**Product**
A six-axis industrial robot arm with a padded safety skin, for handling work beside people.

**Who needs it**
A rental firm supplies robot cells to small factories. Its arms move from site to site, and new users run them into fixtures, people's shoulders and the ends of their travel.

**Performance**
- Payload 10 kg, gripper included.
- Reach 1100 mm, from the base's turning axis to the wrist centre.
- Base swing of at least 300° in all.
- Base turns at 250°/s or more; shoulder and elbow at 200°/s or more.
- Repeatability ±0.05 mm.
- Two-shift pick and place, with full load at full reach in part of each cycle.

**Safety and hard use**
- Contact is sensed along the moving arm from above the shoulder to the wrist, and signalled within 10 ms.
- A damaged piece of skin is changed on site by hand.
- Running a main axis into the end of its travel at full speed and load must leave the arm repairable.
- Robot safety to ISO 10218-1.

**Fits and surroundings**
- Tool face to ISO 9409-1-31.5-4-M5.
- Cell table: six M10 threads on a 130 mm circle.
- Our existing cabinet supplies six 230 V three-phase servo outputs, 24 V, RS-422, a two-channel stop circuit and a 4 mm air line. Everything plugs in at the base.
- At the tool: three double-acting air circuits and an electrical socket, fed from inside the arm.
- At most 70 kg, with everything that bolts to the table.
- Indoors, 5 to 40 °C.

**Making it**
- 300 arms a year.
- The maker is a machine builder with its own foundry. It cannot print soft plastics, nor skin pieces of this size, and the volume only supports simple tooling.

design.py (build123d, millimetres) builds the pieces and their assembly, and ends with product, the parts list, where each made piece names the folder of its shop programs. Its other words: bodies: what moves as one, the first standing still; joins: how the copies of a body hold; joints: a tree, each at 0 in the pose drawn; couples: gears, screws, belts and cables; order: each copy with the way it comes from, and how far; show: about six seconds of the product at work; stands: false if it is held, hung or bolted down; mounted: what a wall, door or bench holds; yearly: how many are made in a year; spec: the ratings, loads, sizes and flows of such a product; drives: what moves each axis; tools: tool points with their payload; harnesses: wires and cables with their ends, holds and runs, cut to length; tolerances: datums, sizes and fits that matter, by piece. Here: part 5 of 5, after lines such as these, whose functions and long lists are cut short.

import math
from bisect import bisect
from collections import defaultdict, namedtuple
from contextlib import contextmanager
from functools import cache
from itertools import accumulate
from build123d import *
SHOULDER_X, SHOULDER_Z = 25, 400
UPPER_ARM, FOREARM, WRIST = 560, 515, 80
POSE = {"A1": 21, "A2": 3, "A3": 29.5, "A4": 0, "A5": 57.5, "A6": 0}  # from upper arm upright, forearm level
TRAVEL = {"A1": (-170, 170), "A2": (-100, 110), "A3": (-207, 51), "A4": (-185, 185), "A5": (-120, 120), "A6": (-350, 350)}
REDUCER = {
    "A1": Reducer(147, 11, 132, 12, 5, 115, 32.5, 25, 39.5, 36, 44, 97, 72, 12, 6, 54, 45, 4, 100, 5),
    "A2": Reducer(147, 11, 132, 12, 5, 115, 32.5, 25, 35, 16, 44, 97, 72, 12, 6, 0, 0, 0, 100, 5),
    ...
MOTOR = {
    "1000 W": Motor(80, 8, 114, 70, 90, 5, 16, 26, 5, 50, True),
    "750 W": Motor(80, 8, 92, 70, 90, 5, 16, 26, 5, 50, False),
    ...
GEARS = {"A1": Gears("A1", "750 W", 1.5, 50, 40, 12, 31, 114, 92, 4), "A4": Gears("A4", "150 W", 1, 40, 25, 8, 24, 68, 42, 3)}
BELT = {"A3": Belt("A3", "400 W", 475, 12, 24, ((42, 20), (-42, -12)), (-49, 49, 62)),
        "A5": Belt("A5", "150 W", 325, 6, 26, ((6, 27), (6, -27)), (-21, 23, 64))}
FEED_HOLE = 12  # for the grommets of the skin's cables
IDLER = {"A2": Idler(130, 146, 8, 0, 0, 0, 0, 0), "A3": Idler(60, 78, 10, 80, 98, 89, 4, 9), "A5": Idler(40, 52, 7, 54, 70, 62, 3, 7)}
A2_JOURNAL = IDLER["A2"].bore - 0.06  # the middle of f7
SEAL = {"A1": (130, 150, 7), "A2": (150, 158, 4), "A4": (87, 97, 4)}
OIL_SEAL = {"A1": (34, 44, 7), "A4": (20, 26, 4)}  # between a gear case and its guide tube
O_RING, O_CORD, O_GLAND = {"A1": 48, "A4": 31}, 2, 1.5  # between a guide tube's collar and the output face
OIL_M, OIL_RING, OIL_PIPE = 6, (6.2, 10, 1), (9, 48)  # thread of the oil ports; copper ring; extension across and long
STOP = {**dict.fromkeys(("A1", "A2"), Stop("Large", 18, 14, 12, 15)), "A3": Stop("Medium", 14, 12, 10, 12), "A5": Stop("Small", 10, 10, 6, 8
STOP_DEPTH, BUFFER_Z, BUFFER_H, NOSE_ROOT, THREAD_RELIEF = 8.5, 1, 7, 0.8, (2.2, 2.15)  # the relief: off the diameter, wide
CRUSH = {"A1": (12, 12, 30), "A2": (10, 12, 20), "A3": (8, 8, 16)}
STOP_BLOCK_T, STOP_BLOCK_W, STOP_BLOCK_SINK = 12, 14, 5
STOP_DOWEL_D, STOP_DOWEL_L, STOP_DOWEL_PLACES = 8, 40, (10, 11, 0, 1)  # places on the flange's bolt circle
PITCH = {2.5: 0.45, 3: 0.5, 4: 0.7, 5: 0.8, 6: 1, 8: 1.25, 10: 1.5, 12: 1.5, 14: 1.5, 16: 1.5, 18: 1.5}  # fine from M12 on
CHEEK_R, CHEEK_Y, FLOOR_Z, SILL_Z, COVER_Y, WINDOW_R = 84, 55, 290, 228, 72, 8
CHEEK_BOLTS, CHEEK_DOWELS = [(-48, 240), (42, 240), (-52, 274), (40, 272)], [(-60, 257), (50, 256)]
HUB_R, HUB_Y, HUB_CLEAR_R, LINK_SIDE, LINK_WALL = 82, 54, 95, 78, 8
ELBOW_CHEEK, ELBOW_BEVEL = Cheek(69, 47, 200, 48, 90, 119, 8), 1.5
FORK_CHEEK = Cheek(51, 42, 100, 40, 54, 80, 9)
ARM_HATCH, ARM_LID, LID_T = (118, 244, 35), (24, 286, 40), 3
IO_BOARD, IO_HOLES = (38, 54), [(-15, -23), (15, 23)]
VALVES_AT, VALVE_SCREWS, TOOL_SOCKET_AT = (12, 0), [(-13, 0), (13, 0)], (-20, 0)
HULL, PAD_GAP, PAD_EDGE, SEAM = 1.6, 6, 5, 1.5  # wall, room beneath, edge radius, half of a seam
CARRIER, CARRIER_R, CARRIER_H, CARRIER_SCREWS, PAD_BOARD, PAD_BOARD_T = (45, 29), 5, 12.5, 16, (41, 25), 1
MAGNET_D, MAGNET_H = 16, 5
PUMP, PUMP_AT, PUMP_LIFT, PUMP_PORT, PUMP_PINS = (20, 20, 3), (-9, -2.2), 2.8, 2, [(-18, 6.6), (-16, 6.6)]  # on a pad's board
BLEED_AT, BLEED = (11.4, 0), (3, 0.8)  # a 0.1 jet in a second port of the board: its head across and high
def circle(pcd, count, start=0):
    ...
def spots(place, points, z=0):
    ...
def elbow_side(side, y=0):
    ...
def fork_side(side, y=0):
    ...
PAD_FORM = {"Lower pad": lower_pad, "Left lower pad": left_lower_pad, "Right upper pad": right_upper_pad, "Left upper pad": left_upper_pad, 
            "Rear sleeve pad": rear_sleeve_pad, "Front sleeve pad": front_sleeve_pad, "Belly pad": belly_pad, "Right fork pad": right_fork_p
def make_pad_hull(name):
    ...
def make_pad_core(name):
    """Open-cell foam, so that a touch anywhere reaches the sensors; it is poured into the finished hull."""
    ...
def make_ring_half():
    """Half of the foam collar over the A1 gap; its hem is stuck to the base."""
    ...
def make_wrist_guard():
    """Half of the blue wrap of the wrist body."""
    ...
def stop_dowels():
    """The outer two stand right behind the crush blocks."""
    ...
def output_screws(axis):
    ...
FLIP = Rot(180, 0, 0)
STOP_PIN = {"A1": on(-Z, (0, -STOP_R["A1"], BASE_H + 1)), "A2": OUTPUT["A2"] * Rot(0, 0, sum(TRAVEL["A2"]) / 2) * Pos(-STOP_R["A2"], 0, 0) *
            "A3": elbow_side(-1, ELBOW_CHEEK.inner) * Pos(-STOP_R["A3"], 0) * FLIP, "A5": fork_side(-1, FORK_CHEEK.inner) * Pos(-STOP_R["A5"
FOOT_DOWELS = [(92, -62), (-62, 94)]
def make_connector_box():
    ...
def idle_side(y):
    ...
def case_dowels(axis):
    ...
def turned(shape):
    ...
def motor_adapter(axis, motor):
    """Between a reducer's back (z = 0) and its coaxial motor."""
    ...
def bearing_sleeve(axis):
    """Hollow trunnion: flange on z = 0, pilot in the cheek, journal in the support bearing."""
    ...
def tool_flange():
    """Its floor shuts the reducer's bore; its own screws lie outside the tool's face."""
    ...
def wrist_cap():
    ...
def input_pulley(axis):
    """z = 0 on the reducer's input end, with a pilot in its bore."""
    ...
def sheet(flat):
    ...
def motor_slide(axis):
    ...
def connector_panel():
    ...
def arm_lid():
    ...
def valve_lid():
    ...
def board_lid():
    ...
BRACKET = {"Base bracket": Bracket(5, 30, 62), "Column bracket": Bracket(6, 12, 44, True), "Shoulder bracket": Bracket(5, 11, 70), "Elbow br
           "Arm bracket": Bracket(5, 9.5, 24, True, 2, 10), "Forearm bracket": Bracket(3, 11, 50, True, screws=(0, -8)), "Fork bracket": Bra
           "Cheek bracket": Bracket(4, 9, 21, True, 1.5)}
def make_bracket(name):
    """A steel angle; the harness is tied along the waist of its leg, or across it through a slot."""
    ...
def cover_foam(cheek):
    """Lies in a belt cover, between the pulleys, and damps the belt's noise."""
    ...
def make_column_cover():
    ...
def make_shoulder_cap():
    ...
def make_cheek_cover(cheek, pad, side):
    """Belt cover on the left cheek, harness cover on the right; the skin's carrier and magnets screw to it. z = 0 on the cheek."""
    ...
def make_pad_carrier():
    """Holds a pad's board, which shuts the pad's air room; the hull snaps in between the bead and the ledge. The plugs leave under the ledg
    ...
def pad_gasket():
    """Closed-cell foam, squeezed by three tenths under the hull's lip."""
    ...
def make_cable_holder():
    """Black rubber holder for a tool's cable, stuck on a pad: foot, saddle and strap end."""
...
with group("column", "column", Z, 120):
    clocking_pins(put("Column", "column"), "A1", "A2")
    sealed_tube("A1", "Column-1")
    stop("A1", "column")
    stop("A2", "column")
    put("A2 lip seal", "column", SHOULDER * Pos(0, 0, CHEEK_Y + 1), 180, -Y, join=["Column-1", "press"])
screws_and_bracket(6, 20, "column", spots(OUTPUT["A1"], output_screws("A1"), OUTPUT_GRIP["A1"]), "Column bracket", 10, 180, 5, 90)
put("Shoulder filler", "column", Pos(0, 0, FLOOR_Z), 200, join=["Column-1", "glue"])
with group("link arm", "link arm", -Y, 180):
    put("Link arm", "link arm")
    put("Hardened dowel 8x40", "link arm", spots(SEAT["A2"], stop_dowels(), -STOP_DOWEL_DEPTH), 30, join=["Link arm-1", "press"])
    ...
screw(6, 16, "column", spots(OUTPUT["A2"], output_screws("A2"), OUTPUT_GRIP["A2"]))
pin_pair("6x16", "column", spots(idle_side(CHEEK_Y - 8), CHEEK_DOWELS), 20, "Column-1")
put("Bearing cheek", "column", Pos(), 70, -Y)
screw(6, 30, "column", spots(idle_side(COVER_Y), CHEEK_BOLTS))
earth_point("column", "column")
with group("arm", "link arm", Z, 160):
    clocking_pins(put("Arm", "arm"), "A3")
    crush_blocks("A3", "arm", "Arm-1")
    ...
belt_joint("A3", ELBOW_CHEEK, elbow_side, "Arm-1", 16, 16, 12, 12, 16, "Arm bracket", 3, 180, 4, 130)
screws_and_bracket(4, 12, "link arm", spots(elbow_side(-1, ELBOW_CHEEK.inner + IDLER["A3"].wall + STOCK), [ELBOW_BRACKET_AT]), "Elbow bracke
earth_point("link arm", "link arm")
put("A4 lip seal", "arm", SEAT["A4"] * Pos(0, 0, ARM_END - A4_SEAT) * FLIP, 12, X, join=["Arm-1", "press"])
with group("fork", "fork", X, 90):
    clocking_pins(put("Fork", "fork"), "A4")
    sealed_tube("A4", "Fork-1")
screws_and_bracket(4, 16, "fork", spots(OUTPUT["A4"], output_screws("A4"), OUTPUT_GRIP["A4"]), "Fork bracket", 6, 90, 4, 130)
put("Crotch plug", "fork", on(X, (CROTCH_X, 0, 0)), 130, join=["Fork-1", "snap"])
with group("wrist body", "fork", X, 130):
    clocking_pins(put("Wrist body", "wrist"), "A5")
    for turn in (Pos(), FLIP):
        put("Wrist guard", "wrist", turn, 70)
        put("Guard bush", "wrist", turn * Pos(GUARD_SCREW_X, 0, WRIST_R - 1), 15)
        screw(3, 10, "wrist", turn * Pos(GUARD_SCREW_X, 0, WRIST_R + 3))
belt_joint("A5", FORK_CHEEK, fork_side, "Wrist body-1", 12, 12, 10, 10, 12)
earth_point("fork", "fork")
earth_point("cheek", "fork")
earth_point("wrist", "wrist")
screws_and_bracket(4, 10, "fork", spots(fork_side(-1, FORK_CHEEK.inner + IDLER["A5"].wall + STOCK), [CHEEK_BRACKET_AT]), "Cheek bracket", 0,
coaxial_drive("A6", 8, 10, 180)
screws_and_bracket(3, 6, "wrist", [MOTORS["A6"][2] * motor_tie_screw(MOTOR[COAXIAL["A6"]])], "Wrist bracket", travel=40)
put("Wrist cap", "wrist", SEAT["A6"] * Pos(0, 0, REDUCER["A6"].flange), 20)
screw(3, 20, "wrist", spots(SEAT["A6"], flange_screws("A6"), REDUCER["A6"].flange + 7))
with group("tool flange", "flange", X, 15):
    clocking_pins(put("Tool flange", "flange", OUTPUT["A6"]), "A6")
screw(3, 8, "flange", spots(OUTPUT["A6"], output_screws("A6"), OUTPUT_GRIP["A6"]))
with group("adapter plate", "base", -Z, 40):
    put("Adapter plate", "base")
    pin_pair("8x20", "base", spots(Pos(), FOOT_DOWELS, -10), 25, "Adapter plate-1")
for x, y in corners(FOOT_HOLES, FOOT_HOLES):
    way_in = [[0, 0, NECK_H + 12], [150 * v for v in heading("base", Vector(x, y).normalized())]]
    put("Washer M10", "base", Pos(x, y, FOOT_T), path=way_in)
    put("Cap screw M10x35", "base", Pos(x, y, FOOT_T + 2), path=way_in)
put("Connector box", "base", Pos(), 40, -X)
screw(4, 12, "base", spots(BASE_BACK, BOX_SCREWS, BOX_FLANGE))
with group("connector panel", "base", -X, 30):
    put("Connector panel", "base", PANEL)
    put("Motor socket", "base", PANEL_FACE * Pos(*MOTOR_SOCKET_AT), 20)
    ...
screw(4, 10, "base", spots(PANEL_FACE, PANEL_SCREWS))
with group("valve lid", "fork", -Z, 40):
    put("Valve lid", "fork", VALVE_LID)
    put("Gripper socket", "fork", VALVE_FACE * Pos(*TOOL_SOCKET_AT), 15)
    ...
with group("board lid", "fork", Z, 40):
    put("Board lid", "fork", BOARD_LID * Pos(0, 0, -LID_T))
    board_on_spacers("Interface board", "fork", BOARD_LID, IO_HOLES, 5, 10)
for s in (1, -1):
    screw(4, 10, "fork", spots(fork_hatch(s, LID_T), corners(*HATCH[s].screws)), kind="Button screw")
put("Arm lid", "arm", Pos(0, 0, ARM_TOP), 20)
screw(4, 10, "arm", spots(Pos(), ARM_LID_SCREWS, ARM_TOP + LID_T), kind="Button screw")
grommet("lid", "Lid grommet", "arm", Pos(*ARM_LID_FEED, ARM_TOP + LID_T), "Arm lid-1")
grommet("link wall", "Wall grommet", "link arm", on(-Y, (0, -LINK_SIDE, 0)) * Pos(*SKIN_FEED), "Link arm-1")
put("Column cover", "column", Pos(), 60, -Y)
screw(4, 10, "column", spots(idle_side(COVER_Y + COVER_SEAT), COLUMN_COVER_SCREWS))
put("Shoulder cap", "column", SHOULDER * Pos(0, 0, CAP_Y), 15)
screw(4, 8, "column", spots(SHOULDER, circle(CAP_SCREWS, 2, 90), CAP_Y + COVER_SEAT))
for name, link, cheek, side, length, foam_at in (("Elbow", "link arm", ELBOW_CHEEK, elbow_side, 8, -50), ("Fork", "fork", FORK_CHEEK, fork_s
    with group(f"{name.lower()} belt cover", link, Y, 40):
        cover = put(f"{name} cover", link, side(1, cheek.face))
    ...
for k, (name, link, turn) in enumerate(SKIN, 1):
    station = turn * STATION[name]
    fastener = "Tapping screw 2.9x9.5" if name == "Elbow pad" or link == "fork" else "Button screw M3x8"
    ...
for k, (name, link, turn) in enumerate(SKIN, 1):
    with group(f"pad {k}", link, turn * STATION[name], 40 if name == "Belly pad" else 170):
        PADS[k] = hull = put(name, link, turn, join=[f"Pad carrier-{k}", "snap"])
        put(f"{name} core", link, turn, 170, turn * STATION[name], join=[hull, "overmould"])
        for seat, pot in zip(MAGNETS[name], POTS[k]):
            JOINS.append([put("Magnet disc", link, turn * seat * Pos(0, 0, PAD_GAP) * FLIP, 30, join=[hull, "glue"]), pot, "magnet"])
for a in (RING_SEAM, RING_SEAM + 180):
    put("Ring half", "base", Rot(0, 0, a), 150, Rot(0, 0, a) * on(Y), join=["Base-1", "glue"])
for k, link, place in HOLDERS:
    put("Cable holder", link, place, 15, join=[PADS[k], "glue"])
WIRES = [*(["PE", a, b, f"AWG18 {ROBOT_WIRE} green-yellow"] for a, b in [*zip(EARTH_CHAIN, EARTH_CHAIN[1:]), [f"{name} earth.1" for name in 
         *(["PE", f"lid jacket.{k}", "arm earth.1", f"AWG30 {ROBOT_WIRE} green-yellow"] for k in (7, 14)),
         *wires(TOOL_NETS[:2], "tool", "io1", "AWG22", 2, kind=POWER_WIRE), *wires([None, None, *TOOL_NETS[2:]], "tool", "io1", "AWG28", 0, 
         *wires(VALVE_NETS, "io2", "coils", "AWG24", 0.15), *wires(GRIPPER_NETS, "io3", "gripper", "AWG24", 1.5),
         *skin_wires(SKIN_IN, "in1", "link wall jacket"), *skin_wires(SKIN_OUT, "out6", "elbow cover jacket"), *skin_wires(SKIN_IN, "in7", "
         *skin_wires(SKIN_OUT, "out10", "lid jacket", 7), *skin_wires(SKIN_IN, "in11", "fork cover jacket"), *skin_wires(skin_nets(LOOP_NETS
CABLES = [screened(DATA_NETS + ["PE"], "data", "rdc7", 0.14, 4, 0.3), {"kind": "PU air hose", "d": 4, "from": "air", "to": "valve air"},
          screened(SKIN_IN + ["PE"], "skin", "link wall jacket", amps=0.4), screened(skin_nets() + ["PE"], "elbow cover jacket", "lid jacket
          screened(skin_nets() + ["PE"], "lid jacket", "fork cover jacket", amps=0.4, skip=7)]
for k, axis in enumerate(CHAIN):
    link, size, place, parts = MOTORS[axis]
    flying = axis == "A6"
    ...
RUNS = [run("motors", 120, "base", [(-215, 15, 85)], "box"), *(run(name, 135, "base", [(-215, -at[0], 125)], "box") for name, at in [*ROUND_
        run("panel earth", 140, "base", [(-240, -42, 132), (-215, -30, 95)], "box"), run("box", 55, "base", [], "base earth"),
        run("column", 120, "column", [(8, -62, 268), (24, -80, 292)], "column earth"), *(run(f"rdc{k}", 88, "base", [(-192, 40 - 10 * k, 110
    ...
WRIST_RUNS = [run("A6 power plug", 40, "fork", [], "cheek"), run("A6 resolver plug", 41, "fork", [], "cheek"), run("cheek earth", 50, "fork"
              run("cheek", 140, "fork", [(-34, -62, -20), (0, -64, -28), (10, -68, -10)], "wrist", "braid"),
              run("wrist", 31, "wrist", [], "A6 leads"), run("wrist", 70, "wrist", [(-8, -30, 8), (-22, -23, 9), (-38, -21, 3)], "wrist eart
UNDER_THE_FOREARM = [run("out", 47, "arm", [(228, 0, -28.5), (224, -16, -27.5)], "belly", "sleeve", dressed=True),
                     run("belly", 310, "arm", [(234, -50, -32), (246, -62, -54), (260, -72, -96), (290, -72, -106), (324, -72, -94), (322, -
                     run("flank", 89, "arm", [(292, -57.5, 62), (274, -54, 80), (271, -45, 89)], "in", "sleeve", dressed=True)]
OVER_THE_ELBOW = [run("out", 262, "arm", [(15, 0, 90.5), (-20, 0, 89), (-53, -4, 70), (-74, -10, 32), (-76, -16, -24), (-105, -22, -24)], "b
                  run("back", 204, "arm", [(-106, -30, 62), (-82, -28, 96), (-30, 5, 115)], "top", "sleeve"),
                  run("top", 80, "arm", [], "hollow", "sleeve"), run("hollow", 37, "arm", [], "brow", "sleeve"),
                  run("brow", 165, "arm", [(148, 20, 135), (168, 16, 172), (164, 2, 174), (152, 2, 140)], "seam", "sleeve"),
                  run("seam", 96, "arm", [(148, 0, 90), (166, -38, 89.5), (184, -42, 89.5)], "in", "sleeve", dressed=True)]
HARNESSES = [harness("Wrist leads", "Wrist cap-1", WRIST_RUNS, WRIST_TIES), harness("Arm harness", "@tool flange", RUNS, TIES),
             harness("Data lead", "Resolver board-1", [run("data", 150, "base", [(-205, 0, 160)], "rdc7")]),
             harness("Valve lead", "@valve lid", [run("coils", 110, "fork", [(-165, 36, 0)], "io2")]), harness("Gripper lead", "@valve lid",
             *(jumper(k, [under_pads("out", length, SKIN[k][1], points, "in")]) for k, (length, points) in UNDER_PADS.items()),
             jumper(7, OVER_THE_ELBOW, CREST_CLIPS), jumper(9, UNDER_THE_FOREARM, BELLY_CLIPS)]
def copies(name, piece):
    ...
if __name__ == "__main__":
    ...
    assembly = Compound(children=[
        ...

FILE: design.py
        *copies("Wrist guard", make_wrist_guard()),  # Wrist guard
        *copies("Guard bush", make_guard_bush()),  # Guard bush
        *copies("Cap screw M3x10", make_screw("ISO4762", 3, 10)),  # Cap screw M3x10
        *copies("A5 reducer housing", make_reducer_housing("A5")),  # A5 reducer housing
        *copies("A5 reducer output", make_reducer_output("A5")),  # A5 reducer output
        *copies("A5 reducer wave generator", make_reducer_input("A5")),  # A5 reducer wave generator
        *copies("A5 input pulley", turned(input_pulley("A5"))),  # A5 input pulley
        *copies("A5 bearing outer ring", make_bearing_ring("A5", True)),  # A5 bearing outer ring
        *copies("A5 bearing inner ring", make_bearing_ring("A5", False)),  # A5 bearing inner ring
        *copies("A5 bearing sleeve", turned(bearing_sleeve("A5"))),  # A5 bearing sleeve
        *copies("A5 motor slide", sheet(motor_slide("A5"))),  # A5 motor slide
        *copies("A5 motor pulley", make_motor_pulley("A5")),  # A5 motor pulley
        *copies("A5 belt", make_belt("A5")),  # A5 belt
        *copies("Wrist bracket", make_bracket("Wrist bracket")),  # Wrist bracket
        *copies("Cheek bracket", make_bracket("Cheek bracket")),  # Cheek bracket
        *copies("Cap screw M3x6", make_screw("ISO4762", 3, 6)),  # Cap screw M3x6
        *copies("A6 reducer housing", make_reducer_housing("A6")),  # A6 reducer housing
        *copies("A6 reducer output", make_reducer_output("A6")),  # A6 reducer output
        *copies("A6 reducer wave generator", make_reducer_input("A6")),  # A6 reducer wave generator
        *copies("A6 motor adapter", turned(motor_adapter("A6", COAXIAL["A6"]))),  # A6 motor adapter
        *copies("Motor 100 W case", make_motor_case("100 W")),  # Motor 100 W case
        *copies("Motor 100 W stator", make_motor_insert("100 W", 0)),  # Motor 100 W stator
        *copies("Motor 100 W brake", make_motor_insert("100 W", 1)),  # Motor 100 W brake
        *copies("Motor 100 W resolver", make_motor_insert("100 W", 2)),  # Motor 100 W resolver
        *copies("Motor 100 W rotor", make_motor_rotor("100 W")),  # Motor 100 W rotor
        *copies("Wrist cap", turned(wrist_cap())),  # Wrist cap
        *copies("Cap screw M3x20", make_screw("ISO4762", 3, 20)),  # Cap screw M3x20
        *copies("Tool flange", turned(tool_flange())),  # Tool flange
        *copies("Cap screw M3x8", make_screw("ISO4762", 3, 8)),  # Cap screw M3x8
        *copies("Connector box", make_connector_box()),  # Connector box
        *copies("Connector panel", sheet(connector_panel())),  # Connector panel
        *copies("Motor socket", make_motor_socket()),  # Motor socket
        *copies("Data socket", make_round_socket(16, 12, 9)),  # Data socket
        *copies("Skin socket", make_round_socket(16, 12, 9)),  # Skin socket
        *copies("Tool socket", make_round_socket(16, 12, 9)),  # Tool socket
        *copies("Air inlet", make_round_socket(12, 10, 4)),  # Air inlet
        *copies("Valve lid", sheet(valve_lid())),  # Valve lid
        *copies("Gripper socket", make_round_socket(16, 12, 9)),  # Gripper socket
        *copies("Socket nut", make_nut(16, 19, 3)),  # Socket nut
        *copies("Valve block", make_valve_block()),  # Valve block
        *copies("Exhaust silencer", make_silencer()),  # Exhaust silencer
        *copies("Board lid", sheet(board_lid())),  # Board lid
        *copies("Spacer 3x5", make_ring(3.2, 6, 5)),  # Spacer 3x5
        *copies("Interface board", make_board(IO_BOARD, 1.6, 3, (3.2, IO_HOLES))),  # Interface board
        *copies("Button screw M4x10", make_screw("ISO7380", 4, 10)),  # Button screw M4x10
        *copies("Arm lid", sheet(arm_lid())),  # Arm lid
        *copies("Lid grommet", make_grommet(*GROMMET["Lid grommet"])),  # Lid grommet
        *copies("Wall grommet", make_grommet(*GROMMET["Wall grommet"])),  # Wall grommet
        *copies("Column cover", make_column_cover()),  # Column cover
        *copies("Shoulder cap", make_shoulder_cap()),  # Shoulder cap
        *copies("Cap screw M4x8", make_screw("ISO4762", 4, 8)),  # Cap screw M4x8
        *copies("Elbow cover", make_cheek_cover(ELBOW_CHEEK, "Elbow pad", elbow_side)),  # Elbow cover
        *copies("Elbow cover foam", sheet(cover_foam(ELBOW_CHEEK))),  # Elbow cover foam
        *copies("Elbow grommet", make_grommet(*GROMMET["Elbow grommet"])),  # Elbow grommet
        *copies("Blind plug", make_grommet(*GROMMET["Blind plug"])),  # Blind plug
        *copies("Fork cover", make_cheek_cover(FORK_CHEEK, "Right fork pad", fork_side)),  # Fork cover
        *copies("Fork cover foam", sheet(cover_foam(FORK_CHEEK))),  # Fork cover foam
        *copies("Fork grommet", make_grommet(*GROMMET["Fork grommet"])),  # Fork grommet
        *copies("Pad carrier", make_pad_carrier()),  # Pad carrier
        *copies("Button screw M3x8", make_screw("ISO7380", 3, 8)),  # Button screw M3x8
        *copies("Pad board", make_board(PAD_BOARD, PAD_BOARD_T, 3, (PUMP_PORT, [PUMP_AT, BLEED_AT]), (0.8, PUMP_PINS))),  # Pad board
        *copies("Pad pump", make_pad_pump()),  # Pad pump
        *copies("Pad bleed", make_pad_bleed()),  # Pad bleed
        *copies("Pad gasket", sheet(pad_gasket())),  # Pad gasket
        *copies("Pot magnet", make_pot_magnet()),  # Pot magnet
        *copies("Magnet disc", make_ring(0, MAGNET_D, PAD_GAP - MAGNET_H)),  # Magnet disc
        *copies("Tapping screw 2.9x9.5", make_screw("TAPPING", 2.9, 9.5)),  # Tapping screw 2.9x9.5
        *copies("Lower pad core", make_pad_core("Lower pad")),  # Lower pad core
        *copies("Lower pad", make_pad_hull("Lower pad")),  # Lower pad
        *copies("Left lower pad core", make_pad_core("Left lower pad")),  # Left lower pad core
        *copies("Left lower pad", make_pad_hull("Left lower pad")),  # Left lower pad
        *copies("Left upper pad core", make_pad_core("Left upper pad")),  # Left upper pad core
        *copies("Left upper pad", make_pad_hull("Left upper pad")),  # Left upper pad
        *copies("Elbow pad core", make_pad_core("Elbow pad")),  # Elbow pad core
        *copies("Elbow pad", make_pad_hull("Elbow pad")),  # Elbow pad
        *copies("Right upper pad core", make_pad_core("Right upper pad")),  # Right upper pad core
        *copies("Right upper pad", make_pad_hull("Right upper pad")),  # Right upper pad
        *copies("Crest pad core", make_pad_core("Crest pad")),  # Crest pad core
        *copies("Crest pad", make_pad_hull("Crest pad")),  # Crest pad
        *copies("Rear sleeve pad core", make_pad_core("Rear sleeve pad")),  # Rear sleeve pad core
        *copies("Rear sleeve pad", make_pad_hull("Rear sleeve pad")),  # Rear sleeve pad
        *copies("Front sleeve pad core", make_pad_core("Front sleeve pad")),  # Front sleeve pad core
        *copies("Front sleeve pad", make_pad_hull("Front sleeve pad")),  # Front sleeve pad
        *copies("Belly pad core", make_pad_core("Belly pad")),  # Belly pad core
        *copies("Belly pad", make_pad_hull("Belly pad")),  # Belly pad
        *copies("Right fork pad core", make_pad_core("Right fork pad")),  # Right fork pad core
        *copies("Right fork pad", make_pad_hull("Right fork pad")),  # Right fork pad
        *copies("Left fork pad core", make_pad_core("Left fork pad")),  # Left fork pad core
        *copies("Left fork pad", make_pad_hull("Left fork pad")),  # Left fork pad
        *copies("Ring half", make_ring_half()),  # Ring half
        *copies("Cable holder", make_cable_holder()),  # Cable holder
    ])

# ================================================================ the product
ORANGE, GREY, BLUE, WHITE = "#d9620f paint", "#9a9c9e paint", "#1479c4 plastic", "#f2f2f0 plastic"
# The white hulls let their lamps' light through
CAST, BAR, SHEET_ALUMINIUM = "aluminium A356", "aluminium 6061-T6", "aluminium 5052-H32"
MADE = [(CAST, GREY, ["Base", "Connector box"]), (CAST, ORANGE, ["Column", "Bearing cheek", "Link arm", "Arm", "Fork", "Wrist body"]),
        ("mild steel S235", "zinc steel", ["Adapter plate", "A3 motor slide", "A5 motor slide", "Tension block"]), ("structural steel S355", "zinc steel", list(BRACKET)),
        ("galvanised steel DX51D", "zinc steel", ["A1 gear case lid", "A4 gear case lid"]),
        (BAR, "aluminium", ["A1 gear case", "A4 gear case", "A2 motor adapter", "A6 motor adapter"]), (BAR, ORANGE, ["Wrist cap"]),
        ("aluminium 7075-T6", "aluminium", ["A3 input pulley", "A5 input pulley"]), ("steel C45", "blackened steel", ["A3 bearing sleeve", "A5 bearing sleeve"]),
        ("alloy steel 42CrMo4", "blackened steel", ["Tool flange", "Large stop pin", "Medium stop pin", "Small stop pin"]),
        ("wear steel 450 HB", "blackened steel", ["A1 stop dog", "A2 stop block"]), ("aluminium 3003-H14", "aluminium", [f"{axis} crush block" for axis in CRUSH]),
        ("case-hardening steel 16MnCr5", "grey steel", ["A1 wheel", "A1 pinion", "A4 wheel", "A4 pinion"]),
        ("steel C45", "blackened steel", ["A1 guide tube", "A4 guide tube"]), (SHEET_ALUMINIUM, GREY, ["Connector panel"]),
        (SHEET_ALUMINIUM, ORANGE, ["Arm lid", "Valve lid", "Board lid"]), ("PC-ABS", "#d9620f plastic", ["Column cover", "Shoulder cap", "Elbow cover", "Fork cover"]),
        ("foam", BLUE, ["Ring half", "Shoulder filler"]), ("rubber EPDM", BLUE, ["Wrist guard"]), ("rubber EPDM", "black rubber", ["Crotch plug", "Cable holder"]), ("PC-ABS", "black plastic", ["Pad carrier"]),
        ("PVC", WHITE, list(PAD_FORM)), ("foam", "#e6d9b8 plastic", [f"{name} core" for name in PAD_FORM]), ("foam", "dark grey plastic", ["Elbow cover foam", "Fork cover foam", "Pad gasket"]),
        ("FR4", "green plastic", ["Resolver board", "Interface board", "Pad board"])]
PIECES = {name: {"folder": name.lower().replace(" ", "_"), "material": material, "finish": finish} for material, finish, names in MADE for name in names}


def threads(places, d, length, male=False, pitch=None):
    return [{"male": male, "d": d, "pitch": pitch or PITCH[d], "from": list(p.position), "to": list((p * Pos(0, 0, -length)).position)} for p in places]


def bought(name, what, material, finish, grams, **more):
    PIECES[name] = {"bought": what, "material": material, "finish": finish, "grams": grams, **more}


for s in dict.fromkeys(STOP.values()):
    PIECES[f"{s.name} stop pin"]["threads"] = threads([Pos()], s.m, s.thread, True)
    bought(f"{s.name} stop buffer", f"buffer sleeve {s.nose} x {s.buffer} x {BUFFER_H}, polyurethane 75 Shore D", "TPU", "black rubber", round((s.buffer ** 2 - s.nose ** 2) / 150, 1))
for name in PAD_FORM:
    PIECES[name]["flexible"] = True  # plasticised to 88 Shore A
for name, axes in (("Column", ["A1", "A2"]), ("Link arm", ["A3"]), ("Fork", ["A5"])):
    PIECES[name]["threads"] = threads([STOP_PIN[axis] for axis in axes], STOP[axes[0]].m, STOP[axes[0]].thread)
STANDARD = {"Cap screw": "ISO4762", "Earth screw": "ISO4762", "Thread lock screw": "ISO4762", "Button screw": "ISO7380", "Set screw": "ISO4026", "Hexagon screw": "ISO4017",
            "Tapping screw": "TAPPING", "Nut": "ISO4032", "Dowel": "ISO2338", "Washer": "ISO7089"}
for name in PLACES:
    kind, _, size = name.rpartition(" ")
    if kind in STANDARD:
        PIECES[name] = {"bought": f"{STANDARD[kind]} {size}"}
    elif kind == "Diamond pin":
        d, length = map(int, size.split("x"))
        bought(name, f"diamond locating pin {d} x {length}, hardened", "steel", "ground steel", round(d * d * length / 200, 1))
    elif kind == "Spacer":
        bought(name, f"spacer sleeve for M{size.replace('x', ', ')} long", "steel", "zinc steel", round(math.prod(map(int, size.split("x"))) / 20, 1))
PIECES["Cap screw M10x35"]["finish"] = "zinc steel"
bought("Hardened dowel 8x40", f"hardened dowel pin {STOP_DOWEL_D} m6 x {STOP_DOWEL_L}, steel, ISO 8734", "hardened steel, 60 HRC", "ground steel", 15.8)

REDUCER_UNIT = {"A1": ("hollow high-torque unit 32 for a tilting moment of 580 N m", 153, 4360), "A2": ("high-torque unit 32", 178, 4100), "A3": ("high-torque unit 25 with input hub", 87, 2100),
                "A4": ("hollow unit 20", 25, 1380), "A5": ("flat hollow unit 17", 22, 720), "A6": ("high-torque unit 14", 7, 520)}
for axis, (unit, torque, grams) in REDUCER_UNIT.items():
    r, what = REDUCER[axis], f"strain wave reducer, {unit}, {RATIO[axis]} to 1, {torque} N m at 2000 rpm, with crossed roller bearing"
    bought(f"{axis} reducer housing", what, "alloy steel", "grey steel", round(0.72 * grams),
           threads=threads([p * FLIP for p in spots(Pos(), back_screws(axis), -r.depth)], r.back_m, 2 * r.back_m + 1))
    bought(f"{axis} reducer output", what, "bearing steel", "bright steel", round(0.2 * grams), threads=threads(spots(Pos(), output_screws(axis), r.out_z), r.out_m, 2 * r.out_m))
    bought(f"{axis} reducer wave generator", what, "alloy steel", "bright steel", round((0.12 if axis in COAXIAL else 0.07) * grams),
           threads=threads([p * FLIP for p in spots(Pos(), circle(r.in_pcd, 6 * bool(r.in_d)), -r.low)], r.in_m, 5))
MOTOR_UNIT = {"1000 W": (3.2, 4, 3300), "750 W": (2.4, 4, 2700), "400 W": (1.3, 1.5, 1500), "150 W": (0.48, 0.5, 620), "100 W": (0.32, 0.35, 480)}
for size, (torque, brake, grams) in MOTOR_UNIT.items():
    what = f"AC servo motor {size}, 230 V, {torque} N m, 6000 rpm at most, with shaft seal, resolver and 24 V spring brake {brake} N m" + ", flying leads" * (size == COAXIAL["A6"])
    for part, material, finish, share in (("case", "aluminium, steel", "black paint", 0.21), ("stator", "laminated steel, copper", "copper", 0.22), ("brake", "steel", "zinc steel", 0.19),
                                          ("resolver", "laminated steel, copper", "brass", 0.1), ("rotor", "steel, magnets", "bright steel", 0.28)):
        bought(f"Motor {size} {part}", what, material, finish, round(share * grams))
    PIECES[f"Motor {size} rotor"]["threads"] = threads([Pos(0, 0, MOTOR[size].shaft_l)], MOTOR[size].m, 2.5 * MOTOR[size].m)
    if not MOTOR[size].rear_sockets:
        PIECES[f"Motor {size} case"]["threads"] = threads([motor_tie_screw(MOTOR[size])], 3, 5)
for axis, belt in BELT.items():
    bought(f"{axis} belt", f"timing belt HTD 5M, {belt.width} wide, endless, {belt.length} long", "rubber", "black rubber", round(belt.width * belt.length / 295), flexible=True)
    bought(f"{axis} motor pulley", f"timing pulley HTD 5M, {belt.teeth} teeth, {belt.width} mm belt, bore {MOTOR[belt.motor].shaft}, keyway and set screw", "aluminium", "aluminium", 6 * belt.width + 4,
           threads=threads([pulley_screw(axis)], 3, 6))
for (axis, i), grams in zip(IDLER.items(), (150, 105, 33)):
    for ring in ("outer", "inner"):
        bought(f"{axis} bearing {ring} ring", f"thin section bearing {i.bore} x {i.od} x {i.width}, radial, sealed", "bearing steel", "ground steel", grams / 2)
for kind, sizes in (("lip", SEAL), ("oil", OIL_SEAL)):
    for axis, (d, od, w) in sizes.items():
        bought(f"{axis} {kind} seal", f"rotary shaft seal {d} x {od} x {w}, NBR", "rubber NBR", "black rubber", round(d * (od - d) * w / 600))
for axis, bore in O_RING.items():
    bought(f"{axis} O-ring", f"O-ring {bore} x {O_CORD}, NBR 70", "rubber NBR", "black rubber", round(bore / 80, 1))
bought("Oil plug", f"screw plug M{OIL_M} x 1 with collar and hexagon socket", "steel", "zinc steel", 3, threads=threads([Pos()], OIL_M, 7, True))
bought("Oil port extension", f"lubrication extension M{OIL_M} x 1, {OIL_PIPE[1]} long", "steel", "zinc steel", 20,
       threads=threads([Pos()], OIL_M, 7, True) + threads([Pos(0, 0, OIL_PIPE[1])], OIL_M, 8))
bought("Sealing ring", "sealing washer DIN 7603 A 6 x 10, soft copper", "copper", "copper", 0.4)
bought("Pot magnet", f"pot magnet {MAGNET_D} x {MAGNET_H}, counterbored for M3, 40 N", "steel", "nickel", 6)
bought("Magnet disc", f"self-adhesive steel counter disc {MAGNET_D} x {PAD_GAP - MAGNET_H}", "steel", "nickel", 1.6)
bought("Pad pump", "piezo diaphragm micro pump with check valves, 20 x 20 x 3, 48 V peak to peak, 0.15 W, 1.5 kPa", "PPS-GF40", "black plastic", 1.6)
bought("Pad bleed", "orifice insert with a 0.1 jewel and filter, for a 2 hole", "brass", "brass", 0.07)
bought("Exhaust silencer", "sintered exhaust silencer, thread M5", "brass", "brass", 3, threads=threads([Pos()], 5, LID_T + 4, True))
bought("Earth lock washer", "serrated lock washer DIN 6798 A 4.3", "spring steel", "zinc steel", 0.1)
bought("Guard bush", "flanged compression limiter for M3, 4 long", "steel", "blackened steel", 0.5)
for name, (wall, bore) in GROMMET.items():
    bought(name, f"{f'slit grommet, bore {bore},' if bore else 'blind plug'} for a {FEED_HOLE} hole in a {wall} wall", "rubber EPDM", "black rubber", round(0.4 + wall / 7, 1))
bought("Motor socket", "heavy-duty panel socket, 36 pins and a leading earth contact, 10 A 400 V", "zinc", "dark grey paint", 120)

for name, pins in (("Data", "X-coded, 8 pins, 0.5 A"), ("Skin", "A-coded, 8 pins, 2 A"), ("Tool", "Y-coded hybrid, 2 pins of 6 A and 6 of 0.5 A"), ("Gripper", "A-coded, 5 pins, 4 A")):
    bought(f"{name} socket", f"M12 panel socket, {pins}, thread M16 x 1.5", "brass", "nickel", 18, threads=threads([Pos()], 16, SOCKET_BACK, True, 1.5))
bought("Socket nut", "lock nut M16 x 1.5", "brass", "nickel", 3, threads=threads([Pos(0, 0, 3)], 16, 3, pitch=1.5))
bought("Air inlet", "push-in bulkhead fitting for 4 mm hose, thread M12 x 1.5", "brass", "nickel", 12, threads=threads([Pos()], 12, SOCKET_BACK, True, 1.5))
bought("Valve block", "three 10 mm 5/2 solenoid valves, 24 V 1 W, on a sub-base with push-in outlets and one common exhaust", "aluminium", "aluminium", 150,
       threads=threads(spots(Pos(), VALVE_SCREWS), 3, 7) + threads([Pos()], 5, 6))

# Rated, peak, speed. A2 holds what its reducer bears on average, A3 what its motor gives through the gearing at 80%.
RATING = {"A1": (150, 390, 300), "A2": (281, 459, 225), "A3": (125, 217, 225), "A4": (25, 56, 381), "A5": (22, 43, 311), "A6": (7, 23, 492)}
PIN_HOLES = {"Adapter plate": (spots(Pos(), FOOT_DOWELS, -5), 0.075), "Base": (spots(Pos(), FOOT_DOWELS, 5), 0.03),
             "Column": (spots(idle_side(CHEEK_Y), CHEEK_DOWELS, -4), 0.02), "Bearing cheek": (spots(idle_side(CHEEK_Y), CHEEK_DOWELS, 4), 0.03),
             **{f"{axis} gear case": (spots(Pos(), case_dowels(axis), -3), 0.06) for axis in GEARS}, "A2 stop block": (spots(Pos(), stop_dowels(), STOP_BLOCK_T / 2), 0.02)}
TOLERANCES = {name: {"features": [{"at": list(hole.position), "size": "H7", "position": zone} for hole in holes]} for name, (holes, zone) in PIN_HOLES.items()}
TOLERANCES["Bearing cheek"]["features"].append({"at": [SHOULDER_X, IDLER["A2"].width / 2 - HUB_Y, SHOULDER_Z + A2_JOURNAL / 2], "size": "js7"})
for name, axis, cheek, side in (("Link arm", "A3", ELBOW_CHEEK, elbow_side), ("Fork", "A5", FORK_CHEEK, fork_side)):
    r, idler = REDUCER[axis], IDLER[axis]
    face, seat, pilot = (list((side(s, cheek.inner + y) * Pos(d / 2, 0)).position) for s, y, d in ((1, idler.wall, r.body + 4), (1, idler.wall / 2, r.body), (-1, idler.wall / 2, idler.pilot)))
    TOLERANCES[name] = {"datums": [face, seat], "features": [{"at": seat, "size": "H7"}, {"at": pilot, "size": "H7", "position": 0.02}]}
ARM_GRAMS, SKIN_GRAMS, PLATE_GRAMS = 54000, 3700, 4600

product = {
    "name": "Six-axis industrial robot arm with padded safety skin",
    "yearly": 300,
    "pieces": PIECES,
    "bodies": BODIES,
    # "glue" is retaining compound on bearings and the stops' parts, silicone on pad boards, pumps and bleeds, and adhesive tape on foam, discs and cable holders
    "joins": JOINS,
    "joints": [{"name": axis, "type": "hinge", "on": parent, "moves": child, "at": point(child, 0, 0, 0), "axis": heading(child, CHAIN[axis][1]),
                "range": [end - POSE[axis] for end in TRAVEL[axis]]} for axis, parent, child in zip(CHAIN, LINKS, LINKS[1:])]
    + [{"name": name, "type": "hinge", "on": link, "moves": name, "at": point(link, place), "axis": heading(link, place)} for name, (link, place) in SPINDLES.items()],
    "couples": COUPLES,
    "drives": [{"joint": axis, "by": [MOTORS[axis][3][1], MOTORS[axis][3][-1]], "rated": rated, "peak": peak, "speed": speed, "brake": True}
               for axis, (rated, peak, speed) in RATING.items()],
    "tools": [{"on": "Tool flange-1", "at": point("flange", WRIST, 0, 0), "payload_kg": 10}],
    "harnesses": HARNESSES,
    "tolerances": TOLERANCES,
    # Whatever carries a socket, board or earth lead is wired before it is screwed down
    "order": STEPS[0],
    "show": [{"move": {"A1": -50, "A2": 35, "A3": -15, "A5": -20}, "seconds": 1.2}, {"move": {"A2": 5, "A3": -35, "A5": 30, "A6": -170}, "seconds": 1},
             {"move": {"A1": 70, "A4": 90, "A5": -30, "A6": 190}, "seconds": 1.6}, {"move": {"A2": 40, "A3": -30, "A4": 0, "A5": -10}, "seconds": 1.1},
             {"move": dict.fromkeys(CHAIN, 0), "seconds": 1.3}],
    "stands": False,
    "mounted": ["Adapter plate-1"],
    "spec": {"grams": ARM_GRAMS + SKIN_GRAMS + PLATE_GRAMS, "celsius": [5, 40], "mates": [["Tool flange-1", "PCD 31.5"]]},
}
